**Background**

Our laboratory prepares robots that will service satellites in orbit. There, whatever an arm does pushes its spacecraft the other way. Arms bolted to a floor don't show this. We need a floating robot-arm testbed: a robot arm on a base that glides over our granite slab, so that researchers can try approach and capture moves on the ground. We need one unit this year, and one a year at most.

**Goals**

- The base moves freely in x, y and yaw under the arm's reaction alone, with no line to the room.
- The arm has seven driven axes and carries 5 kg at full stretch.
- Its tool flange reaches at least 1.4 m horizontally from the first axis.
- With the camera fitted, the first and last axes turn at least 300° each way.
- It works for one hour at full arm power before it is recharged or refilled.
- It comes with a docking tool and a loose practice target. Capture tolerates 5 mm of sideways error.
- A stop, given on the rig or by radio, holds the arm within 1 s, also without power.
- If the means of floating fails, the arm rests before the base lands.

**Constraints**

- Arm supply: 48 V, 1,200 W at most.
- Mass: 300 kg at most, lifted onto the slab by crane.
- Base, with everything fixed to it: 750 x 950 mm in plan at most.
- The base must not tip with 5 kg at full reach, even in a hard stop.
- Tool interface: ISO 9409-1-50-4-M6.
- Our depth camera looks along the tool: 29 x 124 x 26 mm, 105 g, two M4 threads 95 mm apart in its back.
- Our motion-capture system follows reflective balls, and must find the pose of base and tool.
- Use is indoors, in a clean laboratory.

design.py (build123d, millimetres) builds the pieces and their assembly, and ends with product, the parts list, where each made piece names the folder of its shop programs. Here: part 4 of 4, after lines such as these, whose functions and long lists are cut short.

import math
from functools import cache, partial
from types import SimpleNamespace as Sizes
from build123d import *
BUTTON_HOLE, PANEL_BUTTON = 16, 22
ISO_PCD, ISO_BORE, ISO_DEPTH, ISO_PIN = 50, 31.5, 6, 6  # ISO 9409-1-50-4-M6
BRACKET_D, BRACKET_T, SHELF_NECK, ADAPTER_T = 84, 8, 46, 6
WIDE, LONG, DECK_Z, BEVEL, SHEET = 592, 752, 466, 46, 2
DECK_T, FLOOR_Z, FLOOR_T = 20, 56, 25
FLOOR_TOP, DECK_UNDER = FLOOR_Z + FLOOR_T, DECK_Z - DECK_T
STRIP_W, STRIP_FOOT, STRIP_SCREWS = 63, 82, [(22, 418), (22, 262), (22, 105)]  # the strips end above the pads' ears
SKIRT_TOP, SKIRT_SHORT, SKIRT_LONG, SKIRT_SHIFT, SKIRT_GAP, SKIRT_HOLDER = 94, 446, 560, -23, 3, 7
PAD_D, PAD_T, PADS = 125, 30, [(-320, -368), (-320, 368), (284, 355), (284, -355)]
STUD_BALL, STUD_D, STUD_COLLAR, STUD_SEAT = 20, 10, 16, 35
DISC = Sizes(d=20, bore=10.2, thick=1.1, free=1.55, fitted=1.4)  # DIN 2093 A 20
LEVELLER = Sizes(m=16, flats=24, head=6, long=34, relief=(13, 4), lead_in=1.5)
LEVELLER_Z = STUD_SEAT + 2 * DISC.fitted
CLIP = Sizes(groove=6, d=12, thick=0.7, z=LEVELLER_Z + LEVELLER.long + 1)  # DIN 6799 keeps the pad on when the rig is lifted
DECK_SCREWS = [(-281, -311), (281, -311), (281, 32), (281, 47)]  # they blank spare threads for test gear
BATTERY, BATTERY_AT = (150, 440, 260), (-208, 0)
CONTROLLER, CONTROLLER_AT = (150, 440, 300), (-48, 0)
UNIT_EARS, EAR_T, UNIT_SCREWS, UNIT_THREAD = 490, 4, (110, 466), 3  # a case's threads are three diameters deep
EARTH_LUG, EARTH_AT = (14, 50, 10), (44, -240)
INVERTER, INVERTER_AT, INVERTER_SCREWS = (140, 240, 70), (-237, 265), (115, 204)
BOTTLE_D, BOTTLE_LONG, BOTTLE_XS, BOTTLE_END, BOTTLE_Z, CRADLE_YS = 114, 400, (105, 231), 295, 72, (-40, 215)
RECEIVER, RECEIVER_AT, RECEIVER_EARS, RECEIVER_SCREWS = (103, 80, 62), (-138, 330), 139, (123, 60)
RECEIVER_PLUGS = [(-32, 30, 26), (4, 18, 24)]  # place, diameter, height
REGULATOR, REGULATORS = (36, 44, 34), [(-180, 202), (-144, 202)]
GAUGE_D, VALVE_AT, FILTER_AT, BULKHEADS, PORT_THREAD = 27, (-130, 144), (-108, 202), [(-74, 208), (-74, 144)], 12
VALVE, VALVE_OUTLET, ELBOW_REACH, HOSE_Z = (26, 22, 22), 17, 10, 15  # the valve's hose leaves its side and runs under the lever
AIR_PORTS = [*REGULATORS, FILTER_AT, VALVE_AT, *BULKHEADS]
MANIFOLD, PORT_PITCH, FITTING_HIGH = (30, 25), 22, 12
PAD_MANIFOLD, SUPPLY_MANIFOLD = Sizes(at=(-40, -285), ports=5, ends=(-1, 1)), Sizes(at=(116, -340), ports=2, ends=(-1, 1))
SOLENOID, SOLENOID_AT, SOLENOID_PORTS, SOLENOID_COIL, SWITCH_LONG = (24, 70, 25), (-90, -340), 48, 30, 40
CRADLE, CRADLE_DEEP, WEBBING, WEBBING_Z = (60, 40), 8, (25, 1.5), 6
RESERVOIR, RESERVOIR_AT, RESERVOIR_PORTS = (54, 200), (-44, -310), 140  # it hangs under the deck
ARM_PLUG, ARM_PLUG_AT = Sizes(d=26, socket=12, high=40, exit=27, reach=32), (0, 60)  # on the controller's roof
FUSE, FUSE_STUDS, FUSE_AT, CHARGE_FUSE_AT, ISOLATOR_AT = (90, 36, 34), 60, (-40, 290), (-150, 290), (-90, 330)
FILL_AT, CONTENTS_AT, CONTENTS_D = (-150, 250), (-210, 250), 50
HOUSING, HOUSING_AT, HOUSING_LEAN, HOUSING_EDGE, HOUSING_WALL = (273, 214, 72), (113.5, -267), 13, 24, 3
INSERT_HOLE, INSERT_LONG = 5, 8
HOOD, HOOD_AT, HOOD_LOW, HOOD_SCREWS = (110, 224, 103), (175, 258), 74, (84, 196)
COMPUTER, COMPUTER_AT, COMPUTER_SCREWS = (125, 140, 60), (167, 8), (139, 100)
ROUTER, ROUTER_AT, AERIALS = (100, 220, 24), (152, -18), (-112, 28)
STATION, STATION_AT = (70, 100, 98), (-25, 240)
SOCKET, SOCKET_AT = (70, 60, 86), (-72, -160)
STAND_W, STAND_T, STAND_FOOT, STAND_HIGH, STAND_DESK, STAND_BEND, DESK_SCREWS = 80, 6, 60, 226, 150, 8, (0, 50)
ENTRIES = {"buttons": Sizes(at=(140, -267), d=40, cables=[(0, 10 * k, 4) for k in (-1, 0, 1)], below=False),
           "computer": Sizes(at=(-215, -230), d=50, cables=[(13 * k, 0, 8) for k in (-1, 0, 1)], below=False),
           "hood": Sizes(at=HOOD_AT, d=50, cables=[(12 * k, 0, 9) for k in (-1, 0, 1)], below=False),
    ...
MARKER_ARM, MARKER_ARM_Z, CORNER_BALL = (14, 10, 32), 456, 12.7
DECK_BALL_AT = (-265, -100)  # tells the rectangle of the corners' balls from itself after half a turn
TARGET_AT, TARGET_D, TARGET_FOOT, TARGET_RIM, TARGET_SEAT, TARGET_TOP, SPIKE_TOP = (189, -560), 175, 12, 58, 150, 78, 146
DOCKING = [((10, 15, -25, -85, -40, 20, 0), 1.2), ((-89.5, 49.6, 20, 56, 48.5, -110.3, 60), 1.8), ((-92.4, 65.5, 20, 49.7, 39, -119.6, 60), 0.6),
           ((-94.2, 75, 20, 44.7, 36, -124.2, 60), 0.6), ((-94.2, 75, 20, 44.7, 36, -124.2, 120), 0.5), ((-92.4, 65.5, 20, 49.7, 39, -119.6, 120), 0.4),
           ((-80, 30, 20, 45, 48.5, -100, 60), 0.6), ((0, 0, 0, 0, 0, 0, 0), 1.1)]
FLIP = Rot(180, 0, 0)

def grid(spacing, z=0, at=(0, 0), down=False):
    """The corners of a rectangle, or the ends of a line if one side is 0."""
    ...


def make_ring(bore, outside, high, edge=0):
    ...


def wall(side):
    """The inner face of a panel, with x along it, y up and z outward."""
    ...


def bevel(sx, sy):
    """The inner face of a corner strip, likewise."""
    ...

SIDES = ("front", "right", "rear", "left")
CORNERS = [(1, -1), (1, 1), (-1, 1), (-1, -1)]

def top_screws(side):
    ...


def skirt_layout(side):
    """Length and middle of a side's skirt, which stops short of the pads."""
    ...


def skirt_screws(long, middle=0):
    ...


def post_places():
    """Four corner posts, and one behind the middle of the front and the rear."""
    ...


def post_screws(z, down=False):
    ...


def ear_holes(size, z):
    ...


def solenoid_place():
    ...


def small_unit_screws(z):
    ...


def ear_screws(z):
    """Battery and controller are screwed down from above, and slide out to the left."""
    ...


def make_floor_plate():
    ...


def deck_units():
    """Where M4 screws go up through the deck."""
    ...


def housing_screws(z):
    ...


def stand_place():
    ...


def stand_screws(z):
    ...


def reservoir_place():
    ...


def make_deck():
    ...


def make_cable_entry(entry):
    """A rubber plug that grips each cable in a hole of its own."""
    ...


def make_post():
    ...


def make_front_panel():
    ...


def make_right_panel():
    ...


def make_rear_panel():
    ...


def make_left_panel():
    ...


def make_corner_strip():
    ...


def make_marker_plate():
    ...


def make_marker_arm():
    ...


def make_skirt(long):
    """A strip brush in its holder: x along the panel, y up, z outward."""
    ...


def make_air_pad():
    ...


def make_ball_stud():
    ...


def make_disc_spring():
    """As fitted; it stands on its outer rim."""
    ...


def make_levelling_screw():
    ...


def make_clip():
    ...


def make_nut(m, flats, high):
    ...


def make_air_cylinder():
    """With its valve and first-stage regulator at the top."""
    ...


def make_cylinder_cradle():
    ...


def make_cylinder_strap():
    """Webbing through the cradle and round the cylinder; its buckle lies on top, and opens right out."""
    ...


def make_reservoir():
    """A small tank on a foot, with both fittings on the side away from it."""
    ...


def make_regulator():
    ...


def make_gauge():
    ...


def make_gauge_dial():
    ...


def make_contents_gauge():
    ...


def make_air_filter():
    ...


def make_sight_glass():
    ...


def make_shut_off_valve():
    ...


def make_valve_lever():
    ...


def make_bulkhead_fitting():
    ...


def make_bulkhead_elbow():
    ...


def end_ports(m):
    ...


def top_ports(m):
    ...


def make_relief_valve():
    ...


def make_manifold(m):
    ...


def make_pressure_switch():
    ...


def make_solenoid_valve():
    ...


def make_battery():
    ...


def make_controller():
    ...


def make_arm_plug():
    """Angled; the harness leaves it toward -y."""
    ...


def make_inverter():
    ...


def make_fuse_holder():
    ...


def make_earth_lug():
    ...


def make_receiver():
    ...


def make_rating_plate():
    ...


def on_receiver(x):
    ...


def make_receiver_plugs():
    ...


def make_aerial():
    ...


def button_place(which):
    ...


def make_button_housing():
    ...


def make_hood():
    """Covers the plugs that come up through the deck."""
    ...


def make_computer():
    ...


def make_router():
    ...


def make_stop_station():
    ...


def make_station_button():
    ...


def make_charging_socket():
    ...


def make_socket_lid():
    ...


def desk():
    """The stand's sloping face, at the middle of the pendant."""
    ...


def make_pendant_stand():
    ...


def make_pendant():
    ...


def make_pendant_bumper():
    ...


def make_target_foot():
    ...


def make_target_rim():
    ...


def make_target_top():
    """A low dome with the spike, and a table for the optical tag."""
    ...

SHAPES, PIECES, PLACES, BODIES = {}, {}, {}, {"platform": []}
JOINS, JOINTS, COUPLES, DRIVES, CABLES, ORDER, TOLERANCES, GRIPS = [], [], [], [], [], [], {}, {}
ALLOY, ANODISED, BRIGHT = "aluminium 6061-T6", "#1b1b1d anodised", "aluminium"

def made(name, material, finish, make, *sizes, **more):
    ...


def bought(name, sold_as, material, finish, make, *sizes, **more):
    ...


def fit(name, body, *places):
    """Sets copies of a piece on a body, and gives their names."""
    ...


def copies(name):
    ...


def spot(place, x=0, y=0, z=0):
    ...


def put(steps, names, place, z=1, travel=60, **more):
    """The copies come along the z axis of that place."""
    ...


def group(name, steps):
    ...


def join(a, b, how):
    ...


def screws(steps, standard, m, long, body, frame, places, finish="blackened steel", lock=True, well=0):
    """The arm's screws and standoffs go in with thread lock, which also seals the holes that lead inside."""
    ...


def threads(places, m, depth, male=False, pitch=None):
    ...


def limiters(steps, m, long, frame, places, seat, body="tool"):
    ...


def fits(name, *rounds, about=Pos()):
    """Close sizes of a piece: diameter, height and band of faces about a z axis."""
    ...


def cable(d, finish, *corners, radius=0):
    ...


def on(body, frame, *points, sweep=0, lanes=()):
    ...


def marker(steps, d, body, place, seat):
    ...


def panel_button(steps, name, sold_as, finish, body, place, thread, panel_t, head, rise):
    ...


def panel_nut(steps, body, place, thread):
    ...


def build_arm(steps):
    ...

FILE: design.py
def build_platform(steps):
    body, black, level = "platform", "#121214 paint", Pos()
    floor = fit(made("Floor plate", "mild steel S235", black, make_floor_plate), body, level)
    steps.append({"put": floor})
    bolt = partial(screws, lock=False)
    taps = lambda spacing, m: threads(grid(spacing, down=True), m, UNIT_THREAD * m)

    def unit(name, sold_as, material, finish, make, place, grams, into=steps, travel=80, **more):
        return put(into, fit(bought(name, sold_as, material, finish, make, grams=grams, **more), body, place), place, travel=travel)

    stand = lambda at: Pos(*at, FLOOR_TOP)
    unit("Battery", "LiFePO4 battery 48 V 40 Ah with protection and thermistor", "steel", "#2c4c78 paint", make_battery, stand(BATTERY_AT), 22000)
    controller = unit("Arm controller", "robot controller 230 V 1200 W, with 48 V 25 A bus, brake chopper, two-channel safety relay with separately timed outputs, and 24 V supply", "steel", "grey paint", make_controller, stand(CONTROLLER_AT), 22000)
    bolt(steps, "ISO4762", 6, 12, body, level, ear_screws(FLOOR_TOP + EAR_T))
    join(unit("Arm plug", "angled keyed hybrid plug M23 with quick lock and cord grip, 2 x 30 A and 4 signal contacts", "zinc", "nickel", make_arm_plug,
              stand(ARM_PLUG_AT) * Pos(0, 0, CONTROLLER[2]), 120, travel=15), controller, "press")
    unit("Earth lug", "earth terminal block for M6, two ways of 6 mm2", "brass", "brass", make_earth_lug, stand(EARTH_AT), 55)
    bolt(steps, "ISO4762", 6, 20, body, stand(EARTH_AT), [Pos(0, 0, EARTH_LUG[2])])
    stem = threads([Pos()], 10, 7, True, 1)
    for name, m, least, bar, grams in (("Pad", PAD_MANIFOLD, 3.5, 7, 250), ("Supply", SUPPLY_MANIFOLD, 6.5, 10, 110)):
        unit(f"{name} manifold", f"air manifold, {m.ports} push-in fittings 6 mm, 16 bar", "aluminium", "aluminium", partial(make_manifold, m), stand(m.at), grams,
             threads=threads(end_ports(m), 10, 9, pitch=1))
        unit(f"{name} relief valve", f"relief valve M10 x 1, opens at {bar} bar", "brass", "brass", make_relief_valve, stand(m.at) * end_ports(m)[0], 30, travel=10, threads=stem)
        unit(f"{name} pressure switch", f"pressure switch M10 x 1, 24 V, two contacts, opens under {least} bar", "brass", "brass", make_pressure_switch,
             stand(m.at) * end_ports(m)[1], 70, travel=10, threads=stem)
    unit("Dump valve", "3/2 solenoid valve 24 V 3 W, vents without power, push-in 6 mm, 10 bar", "aluminium", "aluminium", make_solenoid_valve, Pos(0, 0, FLOOR_TOP) * solenoid_place(), 180)
    unit("Main fuse", "fuse 60 A 58 V in a covered holder", "PA6", "black plastic", make_fuse_holder, stand(FUSE_AT), 160)
    unit("Charging fuse", "fuse 16 A 58 V in a covered holder", "PA6", "black plastic", make_fuse_holder, stand(CHARGE_FUSE_AT), 160)
    cradle = bought("Cylinder cradle", f"cylinder cradle {BOTTLE_D} mm with foot and strap slot", "aluminium", "aluminium", make_cylinder_cradle)
    cradles = [put(steps, fit(cradle, body, *[stand((x, y)) for y in CRADLE_YS]), level) for x in BOTTLE_XS]
    bolt(steps, "ISO4762", 6, 12, body, level, small_unit_screws(FLOOR_TOP + EAR_T))
    put(steps, fit(made("Post", ALLOY, BRIGHT, make_post), body, *post_places()), level)
    bolt(steps, "ISO10642", 8, 40, body, level, post_screws(FLOOR_Z, down=True))
    sold, s = f"flat round air bearing {PAD_D} mm, porous carbon, 2500 N at 4.1 bar, with plain ball stud {STUD_D} mm", LEVELLER
    spring = bought("Disc spring", f"disc spring DIN 2093 A, {DISC.d} x {DISC.bore} x {DISC.thick}, 1520 N, {DISC.free} free, {DISC.fitted} fitted", "spring steel", "blackened steel", make_disc_spring)
    leveller = made("Levelling screw", "free-cutting steel 11SMnPb30", "zinc steel", make_levelling_screw, threads=threads([Pos(0, 0, s.long)], s.m, s.long - s.head - s.relief[1], True))
    lock_nut = bought("Lock nut", f"ISO4035 M{s.m}", None, "steel", make_nut, s.m, s.flats, 8)
    fits(leveller, (STUD_D, s.long / 2, "H8"))
    for k, at in enumerate(PADS):
        place = Pos(*at, 0) * Rot(0, 0, 180 * (at[0] > 0))
        rims = place * Pos(0, 0, STUD_SEAT + DISC.fitted)
        parts = [{"put": fit(bought("Air pad", sold, "aluminium", "#4f6d82 paint", make_air_pad), body, place)
                  + fit(bought("Air pad face", sold, "graphite", "dark grey plastic", make_ring, 0, PAD_D - 4, 6), body, place)
                  + fit(bought("Ball stud", sold, "stainless steel 304", "steel", make_ball_stud), body, place)}]
        for side in (FLIP, level):
            put(parts, fit(spring, body, rims * side), level)
        put(parts, fit(leveller, body, place * Pos(0, 0, LEVELLER_Z)), level)
        put(parts, fit(lock_nut, body, place * Pos(0, 0, FLOOR_Z - 8)), level)
        put(parts, fit(bought("E-clip", f"DIN6799 {CLIP.groove}", None, "blackened steel", make_clip), body, place * Pos(0, 0, CLIP.z)), place * Rot(0, -90, 0), travel=15)
        put(steps, group(f"pad {k + 1}", parts), level, -1, 40)

    # the deck and what stands on it
    top = lambda at: Pos(*at, DECK_Z)
    deck = [{"put": fit(made("Deck", "mild steel S235", black, make_deck), body, level)}]
    for key, entry in ENTRIES.items():
        place = Pos(*entry.at, DECK_UNDER) * FLIP if entry.below else top(entry.at)
        name = bought(f"Cable entry for {key}", f"slit cable entry for a {entry.d} mm hole, gripping " + " + ".join(f"{d} mm" for *_, d in entry.cables),
                      "rubber EPDM", "black rubber", make_cable_entry, entry)
        join(put(deck, fit(name, body, place), place, travel=25), deck[0]["put"], "press")
    unit("Air reservoir", "air reservoir 0.4 l, 16 bar, with check valve at its inlet, push-in 6 mm", "stainless steel 304", "steel", make_reservoir, reservoir_place(), 550, deck)
    bolt(deck, "ISO4762", 6, 12, body, reservoir_place(), ear_holes(RESERVOIR, EAR_T))
    bolt(deck, "ISO4762", 6, 10, body, level, [top(at) for at in DECK_SCREWS], "steel")
    computer = unit("Computer", "vision computer 24 V 60 W", "aluminium", "#26282b paint", make_computer, top(COMPUTER_AT), 1400, deck)
    bolt(deck, "ISO4762", 6, 12, body, top(COMPUTER_AT), grid(COMPUTER_SCREWS, EAR_T))
    join(unit("Router", "wireless router 24 V 12 W, on adhesive pads", "ABS", "#34363a plastic", make_router, top(ROUTER_AT) * Pos(0, 0, COMPUTER[2]), 420, deck), computer, "glue")
    sold = "emergency stop station, twist release, 2 NC"
    put(deck, fit(bought("Stop station", sold, "ABS", "#e8701e plastic", make_stop_station, grams=240, threads=taps((46, 0), 4)), body, top(STATION_AT))
        + fit(bought("Stop station button", sold, "PA6", "#d02020 plastic", make_station_button), body, top(STATION_AT) * Pos(0, 0, STATION[2])), level)
    sold = "charging socket 58 V 16 A with lid"
    put(deck, fit(bought("Charging socket", sold, "PA6", "#c4c6c8 plastic", make_charging_socket, grams=220, threads=taps((46, 0), 4)), body, top(SOCKET_AT))
        + fit(bought("Charging socket lid", sold, "PA6", "#1e8cd2 plastic", make_socket_lid, grams=30), body, top(SOCKET_AT)), level)
    bolt(deck, "ISO4762", 4, 30, body, level, deck_units()["units"])
    put(steps, group("deck", deck), level)
    bolt(steps, "ISO10642", 8, 35, body, level, post_screws(DECK_Z))
    # The cylinders go in and out by the right side, over the cradles and between the posts: only that skirt and panel come off.
    bottle = bought("Air cylinder", "composite air cylinder 3 l, 300 bar, with valve, burst disc and first-stage regulator", "carbon composite", "#d8b020 paint", make_air_cylinder, grams=3600)
    webbing = bought("Cylinder strap", f"cylinder strap {WEBBING[0]} mm with over-centre buckle, 2500 N", "fabric", "#141416 fabric", make_cylinder_strap, grams=60)
    for x, pair in zip(BOTTLE_XS, cradles):
        cylinder = fit(bottle, body, Pos(x, BOTTLE_END, FLOOR_TOP + BOTTLE_Z) * Rot(90, 0, 0))
        steps.append({"put": cylinder, "path": [[0, 0, CRADLE_DEEP + 2], [WIDE / 2 + BOTTLE_D - x, 0, 0]]})
        for y, seat in zip(CRADLE_YS, pair):
            strap = fit(webbing, body, Pos(x, y, FLOOR_TOP + BOTTLE_Z))
            steps.append({"put": strap, "in_place": "threaded"})
            join(cylinder + [seat], strap, "tie")
    piece = fit(made("Button housing", "PA12", "#ee7420 paint", make_button_housing), body, top(HOUSING_AT))
    parts = [{"put": piece}]
    limiters(parts, 4, BRACKET_T, top(HOUSING_AT), housing_screws(0), piece, body)
    for which, title, sold, colour, *sizes in (("lamp", "Power button", "lit push button 16 mm, 24 V", "#e6e6e6 plastic", BUTTON_HOLE, HOUSING_WALL, 13, 3.5),
                                               ("start", "Enable button", "mushroom push button 22 mm, 1 NO", "#dcdcdc plastic", PANEL_BUTTON, HOUSING_WALL, 30, 34),
                                               ("stop", "Emergency stop button", "low-profile emergency stop mushroom button for a 22 mm hole, two NC contacts", "#d81e1e plastic", PANEL_BUTTON, HOUSING_WALL, 30, 30)):
        panel_button(parts, title, sold, colour, body, top(HOUSING_AT) * button_place(which), *sizes)
    steps.append({"put": group("housing", parts), "path": [[0, 0, 3], [0, -40, 0], [0, 0, 100]]})  # it slides in under the charging socket's lid
    bolt(steps, "ISO7380", 4, 16, body, top(HOUSING_AT), housing_screws(BRACKET_T), "steel", well=HOUSING[2])
    piece = fit(made("Plug hood", "PA12", "#17171a plastic", make_hood), body, top(HOOD_AT))
    parts = [{"put": piece}]
    insert = bought("Insert M4", f"INSERT M4x{INSERT_LONG}", None, "brass", make_ring, 4, INSERT_HOLE, -INSERT_LONG)
    join(put(parts, fit(insert, body, *[top(HOOD_AT) * place for place in grid(HOOD_SCREWS, down=True)]), level, -1, 12), piece, "press")  # knurled, and melted in
    put(steps, group("hood", parts), level)
    bolt(steps, "ISO4762", 4, 30, body, level, deck_units()["hood"])
    put(steps, fit(made("Pendant stand", "aluminium 5052-H32", black, make_pendant_stand), body, stand_place()), level)
    bolt(steps, "ISO7380", 6, 16, body, stand_place(), stand_screws(STAND_T))
    sold, place = "teach pendant 24 V with enabling switch", stand_place() * desk()
    put(steps, fit(bought("Pendant", sold, "ABS", "#18181a plastic", make_pendant, grams=1400, threads=taps(DESK_SCREWS, 4)), body, place)
        + fit(bought("Pendant bumper", sold, "TPE", "#c8242a plastic", make_pendant_bumper), body, place), place)
    bolt(steps, "ISO7380", 4, 16, body, place, grid(DESK_SCREWS, -STAND_T, down=True), "steel")

    # panels, each with what it carries
    port = threads([Pos()], PORT_THREAD, 14, True, 1)
    for side, make in zip(SIDES, (make_front_panel, make_right_panel, make_rear_panel, make_left_panel)):
        face, outside = wall(side), wall(side) * Pos(0, 0, SHEET)
        parts = [{"put": fit(made(side.capitalize() + " panel", "steel DC01", black, make), body, face)}]
        if side == "front":
            sold, place = "wireless emergency stop receiver 24 V, two channels, with hand transmitter, 0.28 s delay at most", outside * Pos(*RECEIVER_AT)
            put(parts, fit(bought("Stop receiver", sold, "ABS", "#e6b422 plastic", make_receiver, grams=420), body, place)
                + fit(bought("Receiver rating plate", sold, "aluminium", "#b8b8bc paint", make_rating_plate), body, place)
                + fit(bought("Receiver plugs", sold, "brass", "nickel", make_receiver_plugs, grams=80), body, place)
                + fit(bought("Receiver aerial", sold, "TPE", "black plastic", make_aerial), body, place * on_receiver(37)), face)
            bolt(parts, "ISO7380", 4, 12, body, place, grid(RECEIVER_SCREWS, 4))
            nut = bought("Nut M4", "ISO10511 M4", None, "zinc steel", make_nut, 4, 7, 5)
            put(parts, fit(nut, body, *[place * p for p in grid(RECEIVER_SCREWS, -SHEET, down=True)]), face, -1, 10)
            at = lambda *spots: [outside * Pos(*s) for s in spots]
            regulator = bought("Pressure regulator", "relieving pressure regulator 0 to 8 bar", "aluminium", "#1c1416 plastic", make_regulator, grams=140,
                               threads=port + threads([Pos(0, 0, REGULATOR[2])], 10, 8, pitch=1))
            for place in at(*REGULATORS):
                put(parts, fit(regulator, body, place), face)
                sold, dial = "back-entry pressure gauge 27, 0 to 10 bar", place * Pos(0, 0, REGULATOR[2])
                gauge = put(parts, fit(bought("Pressure gauge", sold, "steel", "black paint", make_gauge, grams=25, threads=threads([Pos()], 10, 7, True, 1)), body, dial)
                            + fit(bought("Gauge dial", sold, "aluminium", "white paint", make_gauge_dial), body, dial), face)
                join(gauge[1:], gauge, "glue")
            sold = "coalescing air filter 0.3 micron"
            put(parts, fit(bought("Air filter", sold, "aluminium", "#18181a plastic", make_air_filter, grams=130, threads=port), body, *at(FILTER_AT))
                + fit(bought("Filter sight glass", sold, "acrylic", "#b4b8c0 plastic", make_sight_glass), body, *at(FILTER_AT)), face)
            sold = "shut-off ball valve, venting, 6 mm"
            valve = put(parts, fit(bought("Shut-off valve", sold, "brass", "black plastic", make_shut_off_valve, grams=90, threads=port), body, *at(VALVE_AT))
                + fit(bought("Valve lever", sold, "PA6", "#d8d8d8 plastic", make_valve_lever), body, *at(VALVE_AT)), face)
            join(valve[1:], valve, "press")
            put(parts, fit(bought("Bulkhead fitting", "push-in bulkhead fitting 6 mm", "brass", "#3a3c40 plastic", make_bulkhead_fitting, threads=port), body, *at(BULKHEADS[0])), face)
            put(parts, fit(bought("Bulkhead elbow", "push-in bulkhead elbow 6 mm", "brass", "#3a3c40 plastic", make_bulkhead_elbow, threads=port), body, *at(BULKHEADS[1])), face)
            for port_at in AIR_PORTS:
                panel_nut(parts, body, face * Pos(*port_at), PORT_THREAD)
        if side == "right":
            unit("Inverter", "sine inverter 48 V to 230 V, 1500 W, with 10 A breaker and 30 mA residual-current trip", "aluminium", "#30589c paint", make_inverter,
                 face * Pos(*INVERTER_AT) * FLIP, 4200, parts, threads=taps(INVERTER_SCREWS, 6))
            put(parts, fit(bought("Washer M6", "ISO7089 M6", None, "steel", make_ring, 6.4, 12, 1.6), body, *[outside * p for p in grid(INVERTER_SCREWS, at=INVERTER_AT)]), face)
            bolt(parts, "ISO7380", 6, 16, body, outside, grid(INVERTER_SCREWS, 1.6, INVERTER_AT))
        if side == "rear":
            panel_button(parts, "Battery isolator", "battery isolator switch 58 V 100 A", "#c81e1e plastic", body, outside * Pos(*ISOLATOR_AT), PANEL_BUTTON, SHEET, 44, 32)
            unit("Fill valve", "bulkhead fill nipple with check valve, 300 bar", "stainless steel 304", "steel", make_bulkhead_fitting, outside * Pos(*FILL_AT), 30, parts, threads=port)
            unit("Contents gauge", f"back-entry pressure gauge {CONTENTS_D}, 0 to 400 bar", "stainless steel 304", "steel", make_contents_gauge, outside * Pos(*CONTENTS_AT), 110, parts, threads=port)
            for port_at in (FILL_AT, CONTENTS_AT):
                panel_nut(parts, body, face * Pos(*port_at), PORT_THREAD)
        put(steps, group(side + " panel", parts), face, travel=100)
        bolt(steps, "ISO7380", 4, 12, body, outside, top_screws(side))
        long, middle = skirt_layout(side)
        put(steps, fit(bought(f"Brush skirt {long}", f"strip brush in its holder, {long} mm", "PA6", "#1c1d20 plastic", make_skirt, long), body, outside * Pos(middle, 0)), face)
        bolt(steps, "ISO7380", 4, 16, body, outside * Pos(0, 0, SKIRT_HOLDER), skirt_screws(long, middle), "steel")
    for corner in CORNERS:
        face, outside = bevel(*corner), bevel(*corner) * Pos(0, 0, SHEET)
        put(steps, fit(made("Corner strip", "steel DC01", "#3a3a40 paint", make_corner_strip), body, face), face)
        bolt(steps, "ISO7380", 4, 8, body, outside, [Pos(*at) for at in STRIP_SCREWS[1:]], "steel")
        put(steps, fit(made("Marker plate", "steel DC01", "#2c2c31 paint", make_marker_plate), body, outside), face)
        bolt(steps, "ISO7380", 4, 12, body, outside, [Pos(*STRIP_SCREWS[0], SHEET)])
        place = outside * Pos(0, MARKER_ARM_Z, SHEET)
        arm = put(steps, fit(made("Marker arm", ALLOY, ANODISED, make_marker_arm), body, place), face)
        bolt(steps, "ISO4762", 4, 45, body, place, [Pos(0, 0, MARKER_ARM[2])])
        marker(steps, CORNER_BALL, body, place * Pos(0, MARKER_ARM[1] / 2, MARKER_ARM[2] - 6) * Rot(-90, 0, 0), arm)
    marker(steps, CORNER_BALL, body, top(DECK_BALL_AT), ["Deck-1"])


def build_target(steps):
    place = Pos(*TARGET_AT, 0) * Rot(0, 0, 8)
    foot = put(steps, fit(made("Target foot", ALLOY, BRIGHT, make_target_foot), "platform", place), place)
    rim = put(steps, fit(made("Target rim", ALLOY, "#55524f anodised", make_target_rim), "platform", place), place)
    top = put(steps, fit(made("Target top", "PA12", "#70757f plastic", make_target_top), "platform", place), place)
    join(foot + top, rim, "glue")
    return foot + rim + top


def lay_platform_cables():
    lay = lambda d, finish, *points, radius=0: cable(d, finish, *on("platform", Pos(), *points), radius=radius)
    battery, roof, inside, front = FLOOR_TOP + BATTERY[2] + 12, FLOOR_TOP + CONTROLLER[2], LONG / 2 - 14, -LONG / 2
    red, black, grey, hose = "red plastic", "black rubber", "grey plastic", "#2a78c8 plastic"
    through = lambda key: [(ENTRIES[key].at[0] + x, ENTRIES[key].at[1] + y, d) for x, y, d in ENTRIES[key].cables]
    # power and earth
    lay(8, red, (-208, 180, battery), (-208, 180, 400), (-170, 290, 400), (-70, 290, 250), (-70, 290, 123))
    lay(8, red, (-10, 290, 123), (-10, 290, 330), (90, 290, 330), (90, LONG / 2 - 1.7 * PANEL_BUTTON, 330))
    lay(8, red, (96, LONG / 2 - 32, 330), (180, LONG / 2 - 60, 330), (262, 200, 330), (262, -167, 330), radius=40)
    lay(8, black, (-208, -180, battery), (-208, -180, 420), (120, -100, 420), (262, -100, 360), (262, -167, 360))
    lay(7, grey, (262, -167, 290), (262, -120, 290), (100, -150, 290), (27, -150, 290))
    (plus, y, d), (minus, *_) = through("socket")
    near, far, row = CHARGE_FUSE_AT[0] + FUSE_STUDS / 2, CHARGE_FUSE_AT[0] - FUSE_STUDS / 2, CHARGE_FUSE_AT[1]
    lay(8, red, (FUSE_AT[0] - FUSE_STUDS / 2 - 6, row, 119), (near + 6, row, 119))
    lay(d, red, (far, row, 123), (far, row, 170), (-128, 240, 230), (-128, 240, 393), (-128, y, 393), (plus, y, 393), (plus, y, DECK_Z))
    lay(d, black, (minus, y, DECK_Z), (minus, y, 405), (-160, -135, 405), (-160, -180, battery - 6), (-199, -180, battery - 6))
    x, y, z = *EARTH_AT, FLOOR_TOP + EARTH_LUG[2]
    lay(4, "#8cc43c plastic", (260, y - 17, INVERTER_AT[1] - INVERTER[1] / 2), (260, y - 17, 110), (x, y - 17, 110), (x, y - 17, z))
    lay(4, "#8cc43c plastic", (CONTROLLER_AT[0] + CONTROLLER[0] / 2, -205, 135), (x, -205, 135), (x, y + 17, 110), (x, y + 17, z))
    # stop circuit and controls
    for k, (which, thread) in enumerate((("lamp", BUTTON_HOLE), ("start", PANEL_BUTTON), ("stop", PANEL_BUTTON))):
        tail, (x, y, d) = Pos(*HOUSING_AT, DECK_Z) * button_place(which), through("buttons")[k]
        lay(d, grey, spot(tail, z=-1.7 * thread), spot(tail, z=-1.7 * thread - 14), (x, y, 490), (x, y, 410), (10 - 12 * k, -200, 410), (10 - 12 * k, -200, roof))
    lay(5, grey, (*STATION_AT, DECK_Z), (*STATION_AT, 412), (-25, 190, 412), (-25, 190, roof))
    for k, (x, _, high) in enumerate(RECEIVER_PLUGS):
        x, z, (*down, d) = RECEIVER_AT[0] + x, RECEIVER_AT[1] + RECEIVER[1] / 2 + high, through("receiver")[k]
        lay(d, black, (x, front - 34, z), (x, front - 34, 462 - 10 * k), (-118 + 14 * k, -375, 508 - 14 * k), (-62 + 14 * k, -280, 545 - 8 * k), (10, -205 - 13 * k, 575),
            (130, -156 - 13 * k, 562), (*down, 545 + 16 * k), (*down, 405 + 10 * k), (10, -120 + 20 * k, 412 + 10 * k), (10, -120 + 20 * k, roof), radius=45)
    for k, (x, y, d) in enumerate(through("computer")):  # the computer's supply, its link to the controller and the tracking trigger
        lay(d, black, (-100, -200 + 14 * k, roof), (-100, -200 + 14 * k, 414), (x, y, 414), (x, y, 505 - 6 * k), (-100, -215 - 11 * k, 556 - 7 * k), (-20, -186 - 2 * k, 588 - 10 * k - 2 * (k > 1)),
            (55, -120 + 10 * k, 575 - 14 * k), (92, -105, 520 - 12 * k), (125 + 14 * k, -100, 506 - 12 * k), (125 + 14 * k, COMPUTER_AT[1] - COMPUTER[1] / 2, 506 - 12 * k), radius=40)
    edge, (x, y, d) = stand_place() * desk(), through("pendant")[0]
    lay(d, black, spot(edge, 0, 100, 0), spot(edge, 0, 100, -40), (x, y, 520), (x, y, 420), (-100, 150, 420), (-100, 150, roof), radius=30)
    # 24 V and network to the deck
    for k, (*up, d) in enumerate(through("hood")):
        y, z = 300 + 13 * k, 476 + 12 * k
        lay(d, black, (-10 - 20 * k, 120, roof), (-10 - 20 * k, 120, 416), (*up, 416), (*up, z + 24), (200, y, z + 12), (268 - 4 * k, y, z + 6), (268 - 4 * k, 112 - 12 * k, z),
            (200 - 14 * k, 112 + 2 * k, z), (200 - 14 * k, COMPUTER_AT[1] + COMPUTER[1] / 2, z))
    side = COMPUTER_AT[0] + COMPUTER[0] / 2 - 3
    lay(5, "#1c9c82 plastic", (side, 0, 480), (268, 0, 480), (268, 20, 538), (ROUTER_AT[0] + ROUTER[0] / 2, 50, 538), radius=26)
    lay(5, "#3c5ad2 plastic", (ROUTER_AT[0] + ROUTER[0] / 2, 30, 537), (245, 10, 545), (250, -90, 505), (215, -135, 474), (150, -125, 474), (150, COMPUTER_AT[1] - COMPUTER[1] / 2, 474), radius=30)
    lid = DECK_Z + COMPUTER[2]
    lay(3.5, black, (170, -55, lid + ROUTER[2]), (170, -38, 602), (170, 35, 602), (180, 62, 564), (216, 62, 560), (216, 62, lid), radius=25)  # the router's supply
    # Air: fill valve, cylinders with contents gauge (300 bar, 8 at their outlets), supply manifold, shut-off valve, two regulators (6 and 4.1 bar),
    # filter, dump valve, check valve and reservoir, pad manifold, pads. Each manifold has a relief valve and a pressure switch. All push-in hose is 6 mm.
    neck, axis = BOTTLE_END - BOTTLE_LONG - 45, FLOOR_TOP + BOTTLE_Z
    x, z = -FILL_AT[0], FILL_AT[1]
    lay(6, black, (x, inside, z), (x, -60, z), (BOTTLE_XS[0], neck + 27, z), (BOTTLE_XS[0], neck + 27, axis + 19))
    lay(6, black, *[(x, neck + 9, axis + rise) for x, rise in zip(sorted(2 * BOTTLE_XS), (19, 60, 60, 19))])
    lay(6, hose, (BOTTLE_XS[1] - 19, neck + 18, axis), (BOTTLE_XS[0] + 19, neck + 18, axis))
    x, z = -CONTENTS_AT[0], CONTENTS_AT[1]
    lay(6, black, (x, inside, z), (x, -60, z), (BOTTLE_XS[1], neck + 27, z), (BOTTLE_XS[1], neck + 27, axis + 19))
    z = FLOOR_TOP + MANIFOLD[1] + FITTING_HIGH
    ports, y = [SUPPLY_MANIFOLD.at[0] + x for x in top_ports(SUPPLY_MANIFOLD)], SUPPLY_MANIFOLD.at[1]
    lay(6, hose, (BOTTLE_XS[0], neck, axis), (ports[0], y, axis), (ports[0], y, z))
    lay(6, hose, (ports[1], y, z), (ports[1], y, 200), (VALVE_AT[0], -250, 200), (VALVE_AT[0], -250, VALVE_AT[1]), (VALVE_AT[0], -inside, VALVE_AT[1]))
    x, y, low = spot(Pos(*SUPPLY_MANIFOLD.at, FLOOR_TOP) * end_ports(SUPPLY_MANIFOLD)[1], z=SWITCH_LONG)
    lay(4, grey, (x, y, low), (200, y, low), (200, y, 225), (200, -190, 225), (CONTROLLER_AT[0] + CONTROLLER[0] / 2, -190, 225))
    x, y, low = spot(Pos(*PAD_MANIFOLD.at, FLOOR_TOP) * end_ports(PAD_MANIFOLD)[1], z=SWITCH_LONG)
    lay(4, grey, (x, y, low), (x + 16, y, low), (x + 16, -175, low), (CONTROLLER_AT[0] + CONTROLLER[0] / 2, -175, low))
    (x1, z1), (x2, z2) = BULKHEADS
    lay(6, "#d85050 plastic", (VALVE_AT[0] + VALVE_OUTLET, front - HOSE_Z, VALVE_AT[1]), (x2 - ELBOW_REACH, front - HOSE_Z, z2))
    lay(6, hose, (x2, -inside, z2), (x2, -315, z2), (REGULATORS[0][0], -315, REGULATORS[0][1]), (REGULATORS[0][0], -inside, REGULATORS[0][1]))
    lay(6, black, (FILTER_AT[0] - 8, front - REGULATOR[2], FILTER_AT[1]), (FILTER_AT[0] - 8, front - 56, FILTER_AT[1]), (x1, front - 56, z1), (x1, front - 14, z1))
    x, y = SOLENOID_AT
    ports, row = [PAD_MANIFOLD.at[0] + x for x in top_ports(PAD_MANIFOLD)], PAD_MANIFOLD.at[1]
    lay(6, hose, (x1, -inside, z1), (x1, y, z1), (x + SOLENOID_PORTS / 2, y, 160), (x + SOLENOID_PORTS / 2, y, z))
    into, out = [spot(reservoir_place(), 0, side * RESERVOIR_PORTS / 2, RESERVOIR[0] + FITTING_HIGH + 2) for side in (-1, 1)]
    lay(6, hose, (x - SOLENOID_PORTS / 2, y, z), (x - SOLENOID_PORTS / 2, y, 270), (*into[:2], 330), into, radius=30)
    lay(6, hose, out, (*out[:2], 330), (ports[1], row, 280), (ports[1], row, z), radius=30)
    lay(4, grey, (x, y, FLOOR_TOP + SOLENOID[2] + SOLENOID_COIL), (x, y, 240), (x, -CONTROLLER[1] / 2, 240))
    inlet, low = PAD_D / 2 + 13, PAD_T / 2 + 2
    ends = [(x - math.copysign(inlet, x), y, low) for x, y in PADS]
    lay(6, hose, (ports[0], row, z), (ports[0], row, 165), (-150, -295, 165), (-150, -295, low), (-170, PADS[0][1], low), ends[0])
    lay(6, hose, (ports[2], row, z), (ports[2], row, 180), (80, -200, 180), (80, -200, 35), (-100, 240, 35), (-140, PADS[1][1], low), ends[1])
    lay(6, hose, (ports[3], row, z), (ports[3], row, 168), (130, -235, 168), (130, -235, low), (120, PADS[2][1], low), ends[2])
    lay(6, hose, (ports[4], row, z), (ports[4], row, 140), (120, -290, 140), (120, -290, low), (150, PADS[3][1], low), ends[3])


if __name__ == "__main__":
    sequence = []
    build_platform(sequence)
    tool_tip = build_arm(sequence)
    target = build_target(sequence)
    lay_platform_cables()
    assembly = Compound(children=[
        *copies("Floor plate"),  # Floor plate
        *copies("Battery"),  # Battery
        *copies("Arm controller"),  # Arm controller
        *copies("Cap screw M6x12"),  # Cap screw M6x12
        *copies("Arm plug"),  # Arm plug
        *copies("Earth lug"),  # Earth lug
        *copies("Cap screw M6x20"),  # Cap screw M6x20
        *copies("Pad manifold"),  # Pad manifold
        *copies("Pad relief valve"),  # Pad relief valve
        *copies("Pad pressure switch"),  # Pad pressure switch
        *copies("Supply manifold"),  # Supply manifold
        *copies("Supply relief valve"),  # Supply relief valve
        *copies("Supply pressure switch"),  # Supply pressure switch
        *copies("Dump valve"),  # Dump valve
        *copies("Main fuse"),  # Main fuse
        *copies("Charging fuse"),  # Charging fuse
        *copies("Cylinder cradle"),  # Cylinder cradle
        *copies("Post"),  # Post
        *copies("Countersunk screw M8x40"),  # Countersunk screw M8x40
        *copies("Air pad"),  # Air pad
        *copies("Air pad face"),  # Air pad face
        *copies("Ball stud"),  # Ball stud
        *copies("Disc spring"),  # Disc spring
        *copies("Levelling screw"),  # Levelling screw
        *copies("Lock nut"),  # Lock nut
        *copies("E-clip"),  # E-clip
        *copies("Deck"),  # Deck
        *copies("Cable entry for buttons"),  # Cable entry for buttons
        *copies("Cable entry for computer"),  # Cable entry for computer
        *copies("Cable entry for hood"),  # Cable entry for hood
        *copies("Cable entry for pendant"),  # Cable entry for pendant
        *copies("Cable entry for receiver"),  # Cable entry for receiver
        *copies("Cable entry for arm"),  # Cable entry for arm
        *copies("Cable entry for station"),  # Cable entry for station
        *copies("Cable entry for socket"),  # Cable entry for socket
        *copies("Air reservoir"),  # Air reservoir
        *copies("Cap screw M6x10"),  # Cap screw M6x10
        *copies("Computer"),  # Computer
        *copies("Router"),  # Router
        *copies("Stop station"),  # Stop station
        *copies("Stop station button"),  # Stop station button
        *copies("Charging socket"),  # Charging socket
        *copies("Charging socket lid"),  # Charging socket lid
        *copies("Cap screw M4x30"),  # Cap screw M4x30
        *copies("Countersunk screw M8x35"),  # Countersunk screw M8x35
        *copies("Air cylinder"),  # Air cylinder
        *copies("Cylinder strap"),  # Cylinder strap
        *copies("Button housing"),  # Button housing
        *copies("Compression limiter M4"),  # Compression limiter M4
        *copies("Power button"),  # Power button
        *copies("Panel nut M16"),  # Panel nut M16
        *copies("Enable button"),  # Enable button
        *copies("Panel nut M22"),  # Panel nut M22
        *copies("Emergency stop button"),  # Emergency stop button
        *copies("Button screw M4x16"),  # Button screw M4x16
        *copies("Plug hood"),  # Plug hood
        *copies("Insert M4"),  # Insert M4
        *copies("Pendant stand"),  # Pendant stand
        *copies("Button screw M6x16"),  # Button screw M6x16
        *copies("Pendant"),  # Pendant
        *copies("Pendant bumper"),  # Pendant bumper
        *copies("Front panel"),  # Front panel
        *copies("Stop receiver"),  # Stop receiver
        *copies("Receiver rating plate"),  # Receiver rating plate
        *copies("Receiver plugs"),  # Receiver plugs
        *copies("Receiver aerial"),  # Receiver aerial
        *copies("Button screw M4x12"),  # Button screw M4x12
        *copies("Nut M4"),  # Nut M4
        *copies("Pressure regulator"),  # Pressure regulator
        *copies("Pressure gauge"),  # Pressure gauge
        *copies("Gauge dial"),  # Gauge dial
        *copies("Air filter"),  # Air filter
        *copies("Filter sight glass"),  # Filter sight glass
        *copies("Shut-off valve"),  # Shut-off valve
        *copies("Valve lever"),  # Valve lever
        *copies("Bulkhead fitting"),  # Bulkhead fitting
        *copies("Bulkhead elbow"),  # Bulkhead elbow
        *copies("Panel nut M12"),  # Panel nut M12
        *copies("Brush skirt 446"),  # Brush skirt 446
        *copies("Right panel"),  # Right panel
        *copies("Inverter"),  # Inverter
        *copies("Washer M6"),  # Washer M6
        *copies("Brush skirt 560"),  # Brush skirt 560
        *copies("Rear panel"),  # Rear panel
        *copies("Battery isolator"),  # Battery isolator
        *copies("Fill valve"),  # Fill valve
        *copies("Contents gauge"),  # Contents gauge
        *copies("Left panel"),  # Left panel
        *copies("Corner strip"),  # Corner strip
        *copies("Button screw M4x8"),  # Button screw M4x8
        *copies("Marker plate"),  # Marker plate
        *copies("Marker arm"),  # Marker arm
        *copies("Cap screw M4x45"),  # Cap screw M4x45
        *copies("Tracking ball 13"),  # Tracking ball 13
        *copies("Motor housing 32"),  # Motor housing 32
        *copies("Bearing 6805 inner ring"),  # Bearing 6805 inner ring
        *copies("Bearing 6805 outer ring"),  # Bearing 6805 outer ring
        *copies("Grommet 10x4"),  # Grommet 10x4
        *copies("Stator 32"),  # Stator 32
        *copies("Stator winding 32"),  # Stator winding 32
        *copies("Rotor magnet 32"),  # Rotor magnet 32
        *copies("Rotor shaft 32"),  # Rotor shaft 32
        *copies("Motor lid 32"),  # Motor lid 32
        *copies("Rotor lip seal 32"),  # Rotor lip seal 32
        *copies("Wave generator 32"),  # Wave generator 32
        *copies("Circular spline 32"),  # Circular spline 32
        *copies("Flexspline 32"),  # Flexspline 32
        *copies("Crossed roller outer ring 32"),  # Crossed roller outer ring 32
        *copies("Crossed roller inner ring 32"),  # Crossed roller inner ring 32
        *copies("Output lip seal 32"),  # Output lip seal 32
        *copies("Countersunk screw M3x16, thread lock"),  # Countersunk screw M3x16, thread lock
        *copies("Brake hub 84"),  # Brake hub 84
        *copies("Brake disc 84"),  # Brake disc 84
        *copies("Brake body 84"),  # Brake body 84
        *copies("Brake coil 84"),  # Brake coil 84
        *copies("Brake armature ring 84"),  # Brake armature ring 84
        *copies("Cap screw M3x25, thread lock"),  # Cap screw M3x25, thread lock
        *copies("Wave spring 37"),  # Wave spring 37
        *copies("Output hub 32"),  # Output hub 32
        *copies("Countersunk screw M3x12, thread lock"),  # Countersunk screw M3x12, thread lock
        *copies("Cable sleeve 32"),  # Cable sleeve 32
        *copies("Grommet 14x6"),  # Grommet 14x6
        *copies("Dowel pin 3x10"),  # Dowel pin 3x10
        *copies("Encoder hub 24"),  # Encoder hub 24
        *copies("Bearing 6703 inner ring"),  # Bearing 6703 inner ring
        *copies("Bearing 6703 outer ring"),  # Bearing 6703 outer ring
        *copies("Standoff M3x7"),  # Standoff M3x7
        *copies("Rotor pole ring 34"),  # Rotor pole ring 34
        *copies("Output pole ring 17"),  # Output pole ring 17
        *copies("Encoder reader 34"),  # Encoder reader 34
        *copies("Standoff M3x6"),  # Standoff M3x6
        *copies("Heat bridge"),  # Heat bridge
        *copies("Gap pad"),  # Gap pad
        *copies("Motor housing 25"),  # Motor housing 25
        *copies("Grommet 10x5"),  # Grommet 10x5
        *copies("Stator 25"),  # Stator 25
        *copies("Stator winding 25"),  # Stator winding 25
        *copies("Rotor magnet 25"),  # Rotor magnet 25
        *copies("Rotor shaft 25"),  # Rotor shaft 25
        *copies("Motor lid 25"),  # Motor lid 25
        *copies("Wave generator 25"),  # Wave generator 25
        *copies("Circular spline 25"),  # Circular spline 25
        *copies("Flexspline 25"),  # Flexspline 25
        *copies("Crossed roller outer ring 25"),  # Crossed roller outer ring 25
        *copies("Crossed roller inner ring 25"),  # Crossed roller inner ring 25
        *copies("Output lip seal 25"),  # Output lip seal 25
        *copies("Brake hub 70"),  # Brake hub 70
        *copies("Brake disc 70"),  # Brake disc 70
        *copies("Brake body 70"),  # Brake body 70
        *copies("Brake coil 70"),  # Brake coil 70
        *copies("Brake armature ring 70"),  # Brake armature ring 70
        *copies("Cap screw M3x20, thread lock"),  # Cap screw M3x20, thread lock
        *copies("Output hub 25"),  # Output hub 25
        *copies("Cable sleeve 25"),  # Cable sleeve 25
        *copies("Motor housing 17"),  # Motor housing 17
        *copies("Bearing 6802 inner ring"),  # Bearing 6802 inner ring
        *copies("Bearing 6802 outer ring"),  # Bearing 6802 outer ring
        *copies("Grommet 8x4"),  # Grommet 8x4
        *copies("Stator 17"),  # Stator 17
        *copies("Stator winding 17"),  # Stator winding 17
        *copies("Rotor magnet 17"),  # Rotor magnet 17
        *copies("Rotor shaft 17"),  # Rotor shaft 17
        *copies("Motor lid 17"),  # Motor lid 17
        *copies("Rotor lip seal 20"),  # Rotor lip seal 20
        *copies("Wave generator 17"),  # Wave generator 17
        *copies("Circular spline 17"),  # Circular spline 17
        *copies("Flexspline 17"),  # Flexspline 17
        *copies("Crossed roller outer ring 17"),  # Crossed roller outer ring 17
        *copies("Crossed roller inner ring 17"),  # Crossed roller inner ring 17
        *copies("Output lip seal 17"),  # Output lip seal 17
        *copies("Brake hub 50"),  # Brake hub 50
        *copies("Brake disc 50"),  # Brake disc 50
        *copies("Brake body 50"),  # Brake body 50
        *copies("Brake coil 50"),  # Brake coil 50
        *copies("Brake armature ring 50"),  # Brake armature ring 50
        *copies("Wave spring 24"),  # Wave spring 24
        *copies("Output hub 17"),  # Output hub 17
        *copies("Countersunk screw M3x8, thread lock"),  # Countersunk screw M3x8, thread lock
        *copies("Cable sleeve 17"),  # Cable sleeve 17
        *copies("Grommet 8x6"),  # Grommet 8x6
        *copies("Encoder hub 14"),  # Encoder hub 14
        *copies("Bearing 6700 inner ring"),  # Bearing 6700 inner ring
        *copies("Bearing 6700 outer ring"),  # Bearing 6700 outer ring
        *copies("Rotor pole ring 24"),  # Rotor pole ring 24
        *copies("Output pole ring 10"),  # Output pole ring 10
        *copies("Encoder reader 24"),  # Encoder reader 24
        *copies("Motor housing 14"),  # Motor housing 14
        *copies("Grommet 8x8"),  # Grommet 8x8

        *copies("Stator 14"),  # Stator 14
        *copies("Stator winding 14"),  # Stator winding 14
        *copies("Rotor magnet 14"),  # Rotor magnet 14
        *copies("Rotor shaft 14"),  # Rotor shaft 14
        *copies("Motor lid 14"),  # Motor lid 14
        *copies("Wave generator 14"),  # Wave generator 14
        *copies("Circular spline 14"),  # Circular spline 14
        *copies("Flexspline 14"),  # Flexspline 14
        *copies("Crossed roller outer ring 14"),  # Crossed roller outer ring 14
        *copies("Crossed roller inner ring 14"),  # Crossed roller inner ring 14
        *copies("Output lip seal 14"),  # Output lip seal 14
        *copies("Output hub 14"),  # Output hub 14
        *copies("Cable sleeve 14"),  # Cable sleeve 14
        *copies("Dowel pin 6x16"),  # Dowel pin 6x16
        *copies("Riser"),  # Riser
        *copies("Foot"),  # Foot
        *copies("Cap screw M5x45, thread lock"),  # Cap screw M5x45, thread lock
        *copies("Drive board 86"),  # Drive board 86
        *copies("Power plug 30 A"),  # Power plug 30 A
        *copies("Motor plug 30 A"),  # Motor plug 30 A
        *copies("Bus plug"),  # Bus plug
        *copies("Brake plug"),  # Brake plug
        *copies("Sensor plug"),  # Sensor plug
        *copies("Reader connector"),  # Reader connector
        *copies("Harness grip 12x2.8"),  # Harness grip 12x2.8
        *copies("Button screw M3x6, thread lock"),  # Button screw M3x6, thread lock
        *copies("Cap screw M10x90, thread lock"),  # Cap screw M10x90, thread lock
        *copies("Collar 32"),  # Collar 32
        *copies("Cap screw M5x35, thread lock"),  # Cap screw M5x35, thread lock
        *copies("Shoulder housing"),  # Shoulder housing
        *copies("Harness grip 24x2.8"),  # Harness grip 24x2.8
        *copies("Countersunk screw M5x12, thread lock"),  # Countersunk screw M5x12, thread lock
        *copies("Spring pin 6x12"),  # Spring pin 6x12
        *copies("Shoulder band"),  # Shoulder band
        *copies("Upper arm root"),  # Upper arm root
        *copies("Upper arm tube"),  # Upper arm tube
        *copies("Spring pin 3x10"),  # Spring pin 3x10
        *copies("Countersunk screw M4x10, thread lock"),  # Countersunk screw M4x10, thread lock
        *copies("Shell 25"),  # Shell 25
        *copies("Cap screw M4x35, thread lock"),  # Cap screw M4x35, thread lock
        *copies("Standoff M3x20"),  # Standoff M3x20
        *copies("Anchor plate"),  # Anchor plate
        *copies("Harness grip 9x2.8"),  # Harness grip 9x2.8
        *copies("Upper arm band"),  # Upper arm band
        *copies("Collar 25"),  # Collar 25
        *copies("Cap screw M4x30, thread lock"),  # Cap screw M4x30, thread lock
        *copies("Elbow carrier"),  # Elbow carrier
        *copies("Harness grip 16x2.8"),  # Harness grip 16x2.8
        *copies("Elbow band"),  # Elbow band
        *copies("Elbow housing"),  # Elbow housing
        *copies("Harness grip 30x2.8"),  # Harness grip 30x2.8
        *copies("Forearm tube"),  # Forearm tube
        *copies("Shell 17"),  # Shell 17
        *copies("Cap screw M3x30, thread lock"),  # Cap screw M3x30, thread lock
        *copies("Drive board 64"),  # Drive board 64
        *copies("Power plug 15 A"),  # Power plug 15 A
        *copies("Motor plug 15 A"),  # Motor plug 15 A
        *copies("Harness grip 12x2"),  # Harness grip 12x2
        *copies("Forearm band"),  # Forearm band
        *copies("Narrow forearm band"),  # Narrow forearm band
        *copies("Collar 17"),  # Collar 17
        *copies("Wrist housing"),  # Wrist housing
        *copies("Harness grip 26x2"),  # Harness grip 26x2
        *copies("Spring pin 5x10"),  # Spring pin 5x10
        *copies("Wrist band"),  # Wrist band
        *copies("Head housing"),  # Head housing
        *copies("Harness grip 7x2"),  # Harness grip 7x2
        *copies("Grommet 9x4"),  # Grommet 9x4
        *copies("Countersunk screw M4x12, thread lock"),  # Countersunk screw M4x12, thread lock
        *copies("Standoff M3x35"),  # Standoff M3x35
        *copies("Cap 150"),  # Cap 150
        *copies("O-ring 136"),  # O-ring 136
        *copies("Cap centre"),  # Cap centre
        *copies("Tracking ball 19"),  # Tracking ball 19
        *copies("Standoff M3x65"),  # Standoff M3x65
        *copies("Cap 122"),  # Cap 122
        *copies("O-ring 108"),  # O-ring 108
        *copies("Cap 94"),  # Cap 94
        *copies("O-ring 83"),  # O-ring 83
        *copies("Head cap"),  # Head cap
        *copies("O-ring 65"),  # O-ring 65
        *copies("Hand-guiding button"),  # Hand-guiding button
        *copies("Tool head"),  # Tool head
        *copies("Tool port"),  # Tool port
        *copies("Tool module"),  # Tool module
        *copies("Cap screw M3x16, thread lock"),  # Cap screw M3x16, thread lock
        *copies("Harness grip 9x2"),  # Harness grip 9x2
        *copies("Straight plug 15 A"),  # Straight plug 15 A
        *copies("Tool flange"),  # Tool flange
        *copies("O-ring 57"),  # O-ring 57
        *copies("Dowel pin 6x24"),  # Dowel pin 6x24
        *copies("Camera bracket"),  # Camera bracket
        *copies("Compression limiter M6"),  # Compression limiter M6
        *copies("Cone adapter"),  # Cone adapter
        *copies("Docking cone"),  # Docking cone
        *copies("Cap screw M6x30, thread lock"),  # Cap screw M6x30, thread lock
        *copies("Depth camera"),  # Depth camera
        *copies("Camera window"),  # Camera window
        *copies("Button screw M4x12, thread lock"),  # Button screw M4x12, thread lock
        *copies("Strap 91"),  # Strap 91
        *copies("Strap 88"),  # Strap 88
        *copies("Strap 112"),  # Strap 112
        *copies("Strap 148"),  # Strap 148
        *copies("Target foot"),  # Target foot
        *copies("Target rim"),  # Target rim
        *copies("Target top"),  # Target top
    ])

    product = {
        "name": "Floating robot arm testbed, seven axes on air bearings",
        "yearly": 1,
        "pieces": PIECES,
        "bodies": BODIES,
        "joins": JOINS,
        "joints": JOINTS,  # the arm's own ranges; the controller keeps it off itself, the platform and the slab
        "couples": COUPLES,
        "drives": DRIVES,
        "tools": [{"on": "Docking cone-1", "at": tool_tip, "payload_kg": 5}],
        "beside": target,
        # Rails: the battery gives 48 V, 60 A through the main fuse and the isolator to the inverter; that gives 230 V, 6.5 A to the controller.
        # The controller gives 48 V, 25 A at most, to seven drive boards in a chain (red and black, 30 A contacts). J5 to J7 each have a 12 A fuse
        # at the inlet, and 15 A contacts behind it. The green lead has the bus pair and two 24 V stop lines. The controller also gives 24 V, 5 A to
        # computer, router, pendant, buttons, receiver, pressure switches and dump valve. Each board makes its own 12 V and 3.3 V, drives its motor
        # (three leads; 18 A rated and 29 peak in J1 and J2, of which this rig uses 24 at most; 10 and 17 in J3 and J4, under 7 in the wrist) and its brake (a pair), and reads the
        # motor's thermistor (a pair) and the encoders (the stacking header); J7's also reads the hand-guiding button.
        # The chain ends at the tool module, which gives the four ports 24 V, 2 A and their signals.
        # The computer gives the camera 5 V, 0.7 A by the outside cable. Inverter and controller are bonded to the frame at the earth lug.
        # The stop button, the stop station, the receiver and the supply's pressure switch are in series on the controller's two-channel safety relay,
        # which feeds the dump valve. The pads' pressure switch has two inputs of its own there: the stop lines rise only once the rig floats, and a
        # fall under 3.5 bar is a stop. Whatever fails ahead of it, the reservoir keeps the rig afloat for 1.3 s more, at the pads' 0.3 l/s.
        # On a stop the drives brake into the chopper, which stays on the bus; after 0.5 s the relay drops both stop lines, and after 1 s the dump valve.
        # On each board, whatever the processor does, line A opens the brake coil's plus side and line B its minus side; the brake holds within 35 ms.
        # Either line takes the supply off the gate drivers, but no sooner than 120 ms, so the motor holds until then. Each of these four switches
        # has its own read-back. At every start the relay raises A half a second before B, and a switch that is shut before its line rises bars the start.
        # The charging socket reaches the battery through a 16 A fuse.
        "cables": CABLES,
        "order": ORDER + sequence,
        "show": [{"move": dict(zip([drive["joint"] for drive in DRIVES], pose)), "seconds": seconds} for pose, seconds in DOCKING],
        "tolerances": TOLERANCES,
        "spec": {"grams": 274000, "volts": 48, "watts": 1200, "mates": [["Tool flange-1", f"PCD {ISO_PCD}"]]},
    }
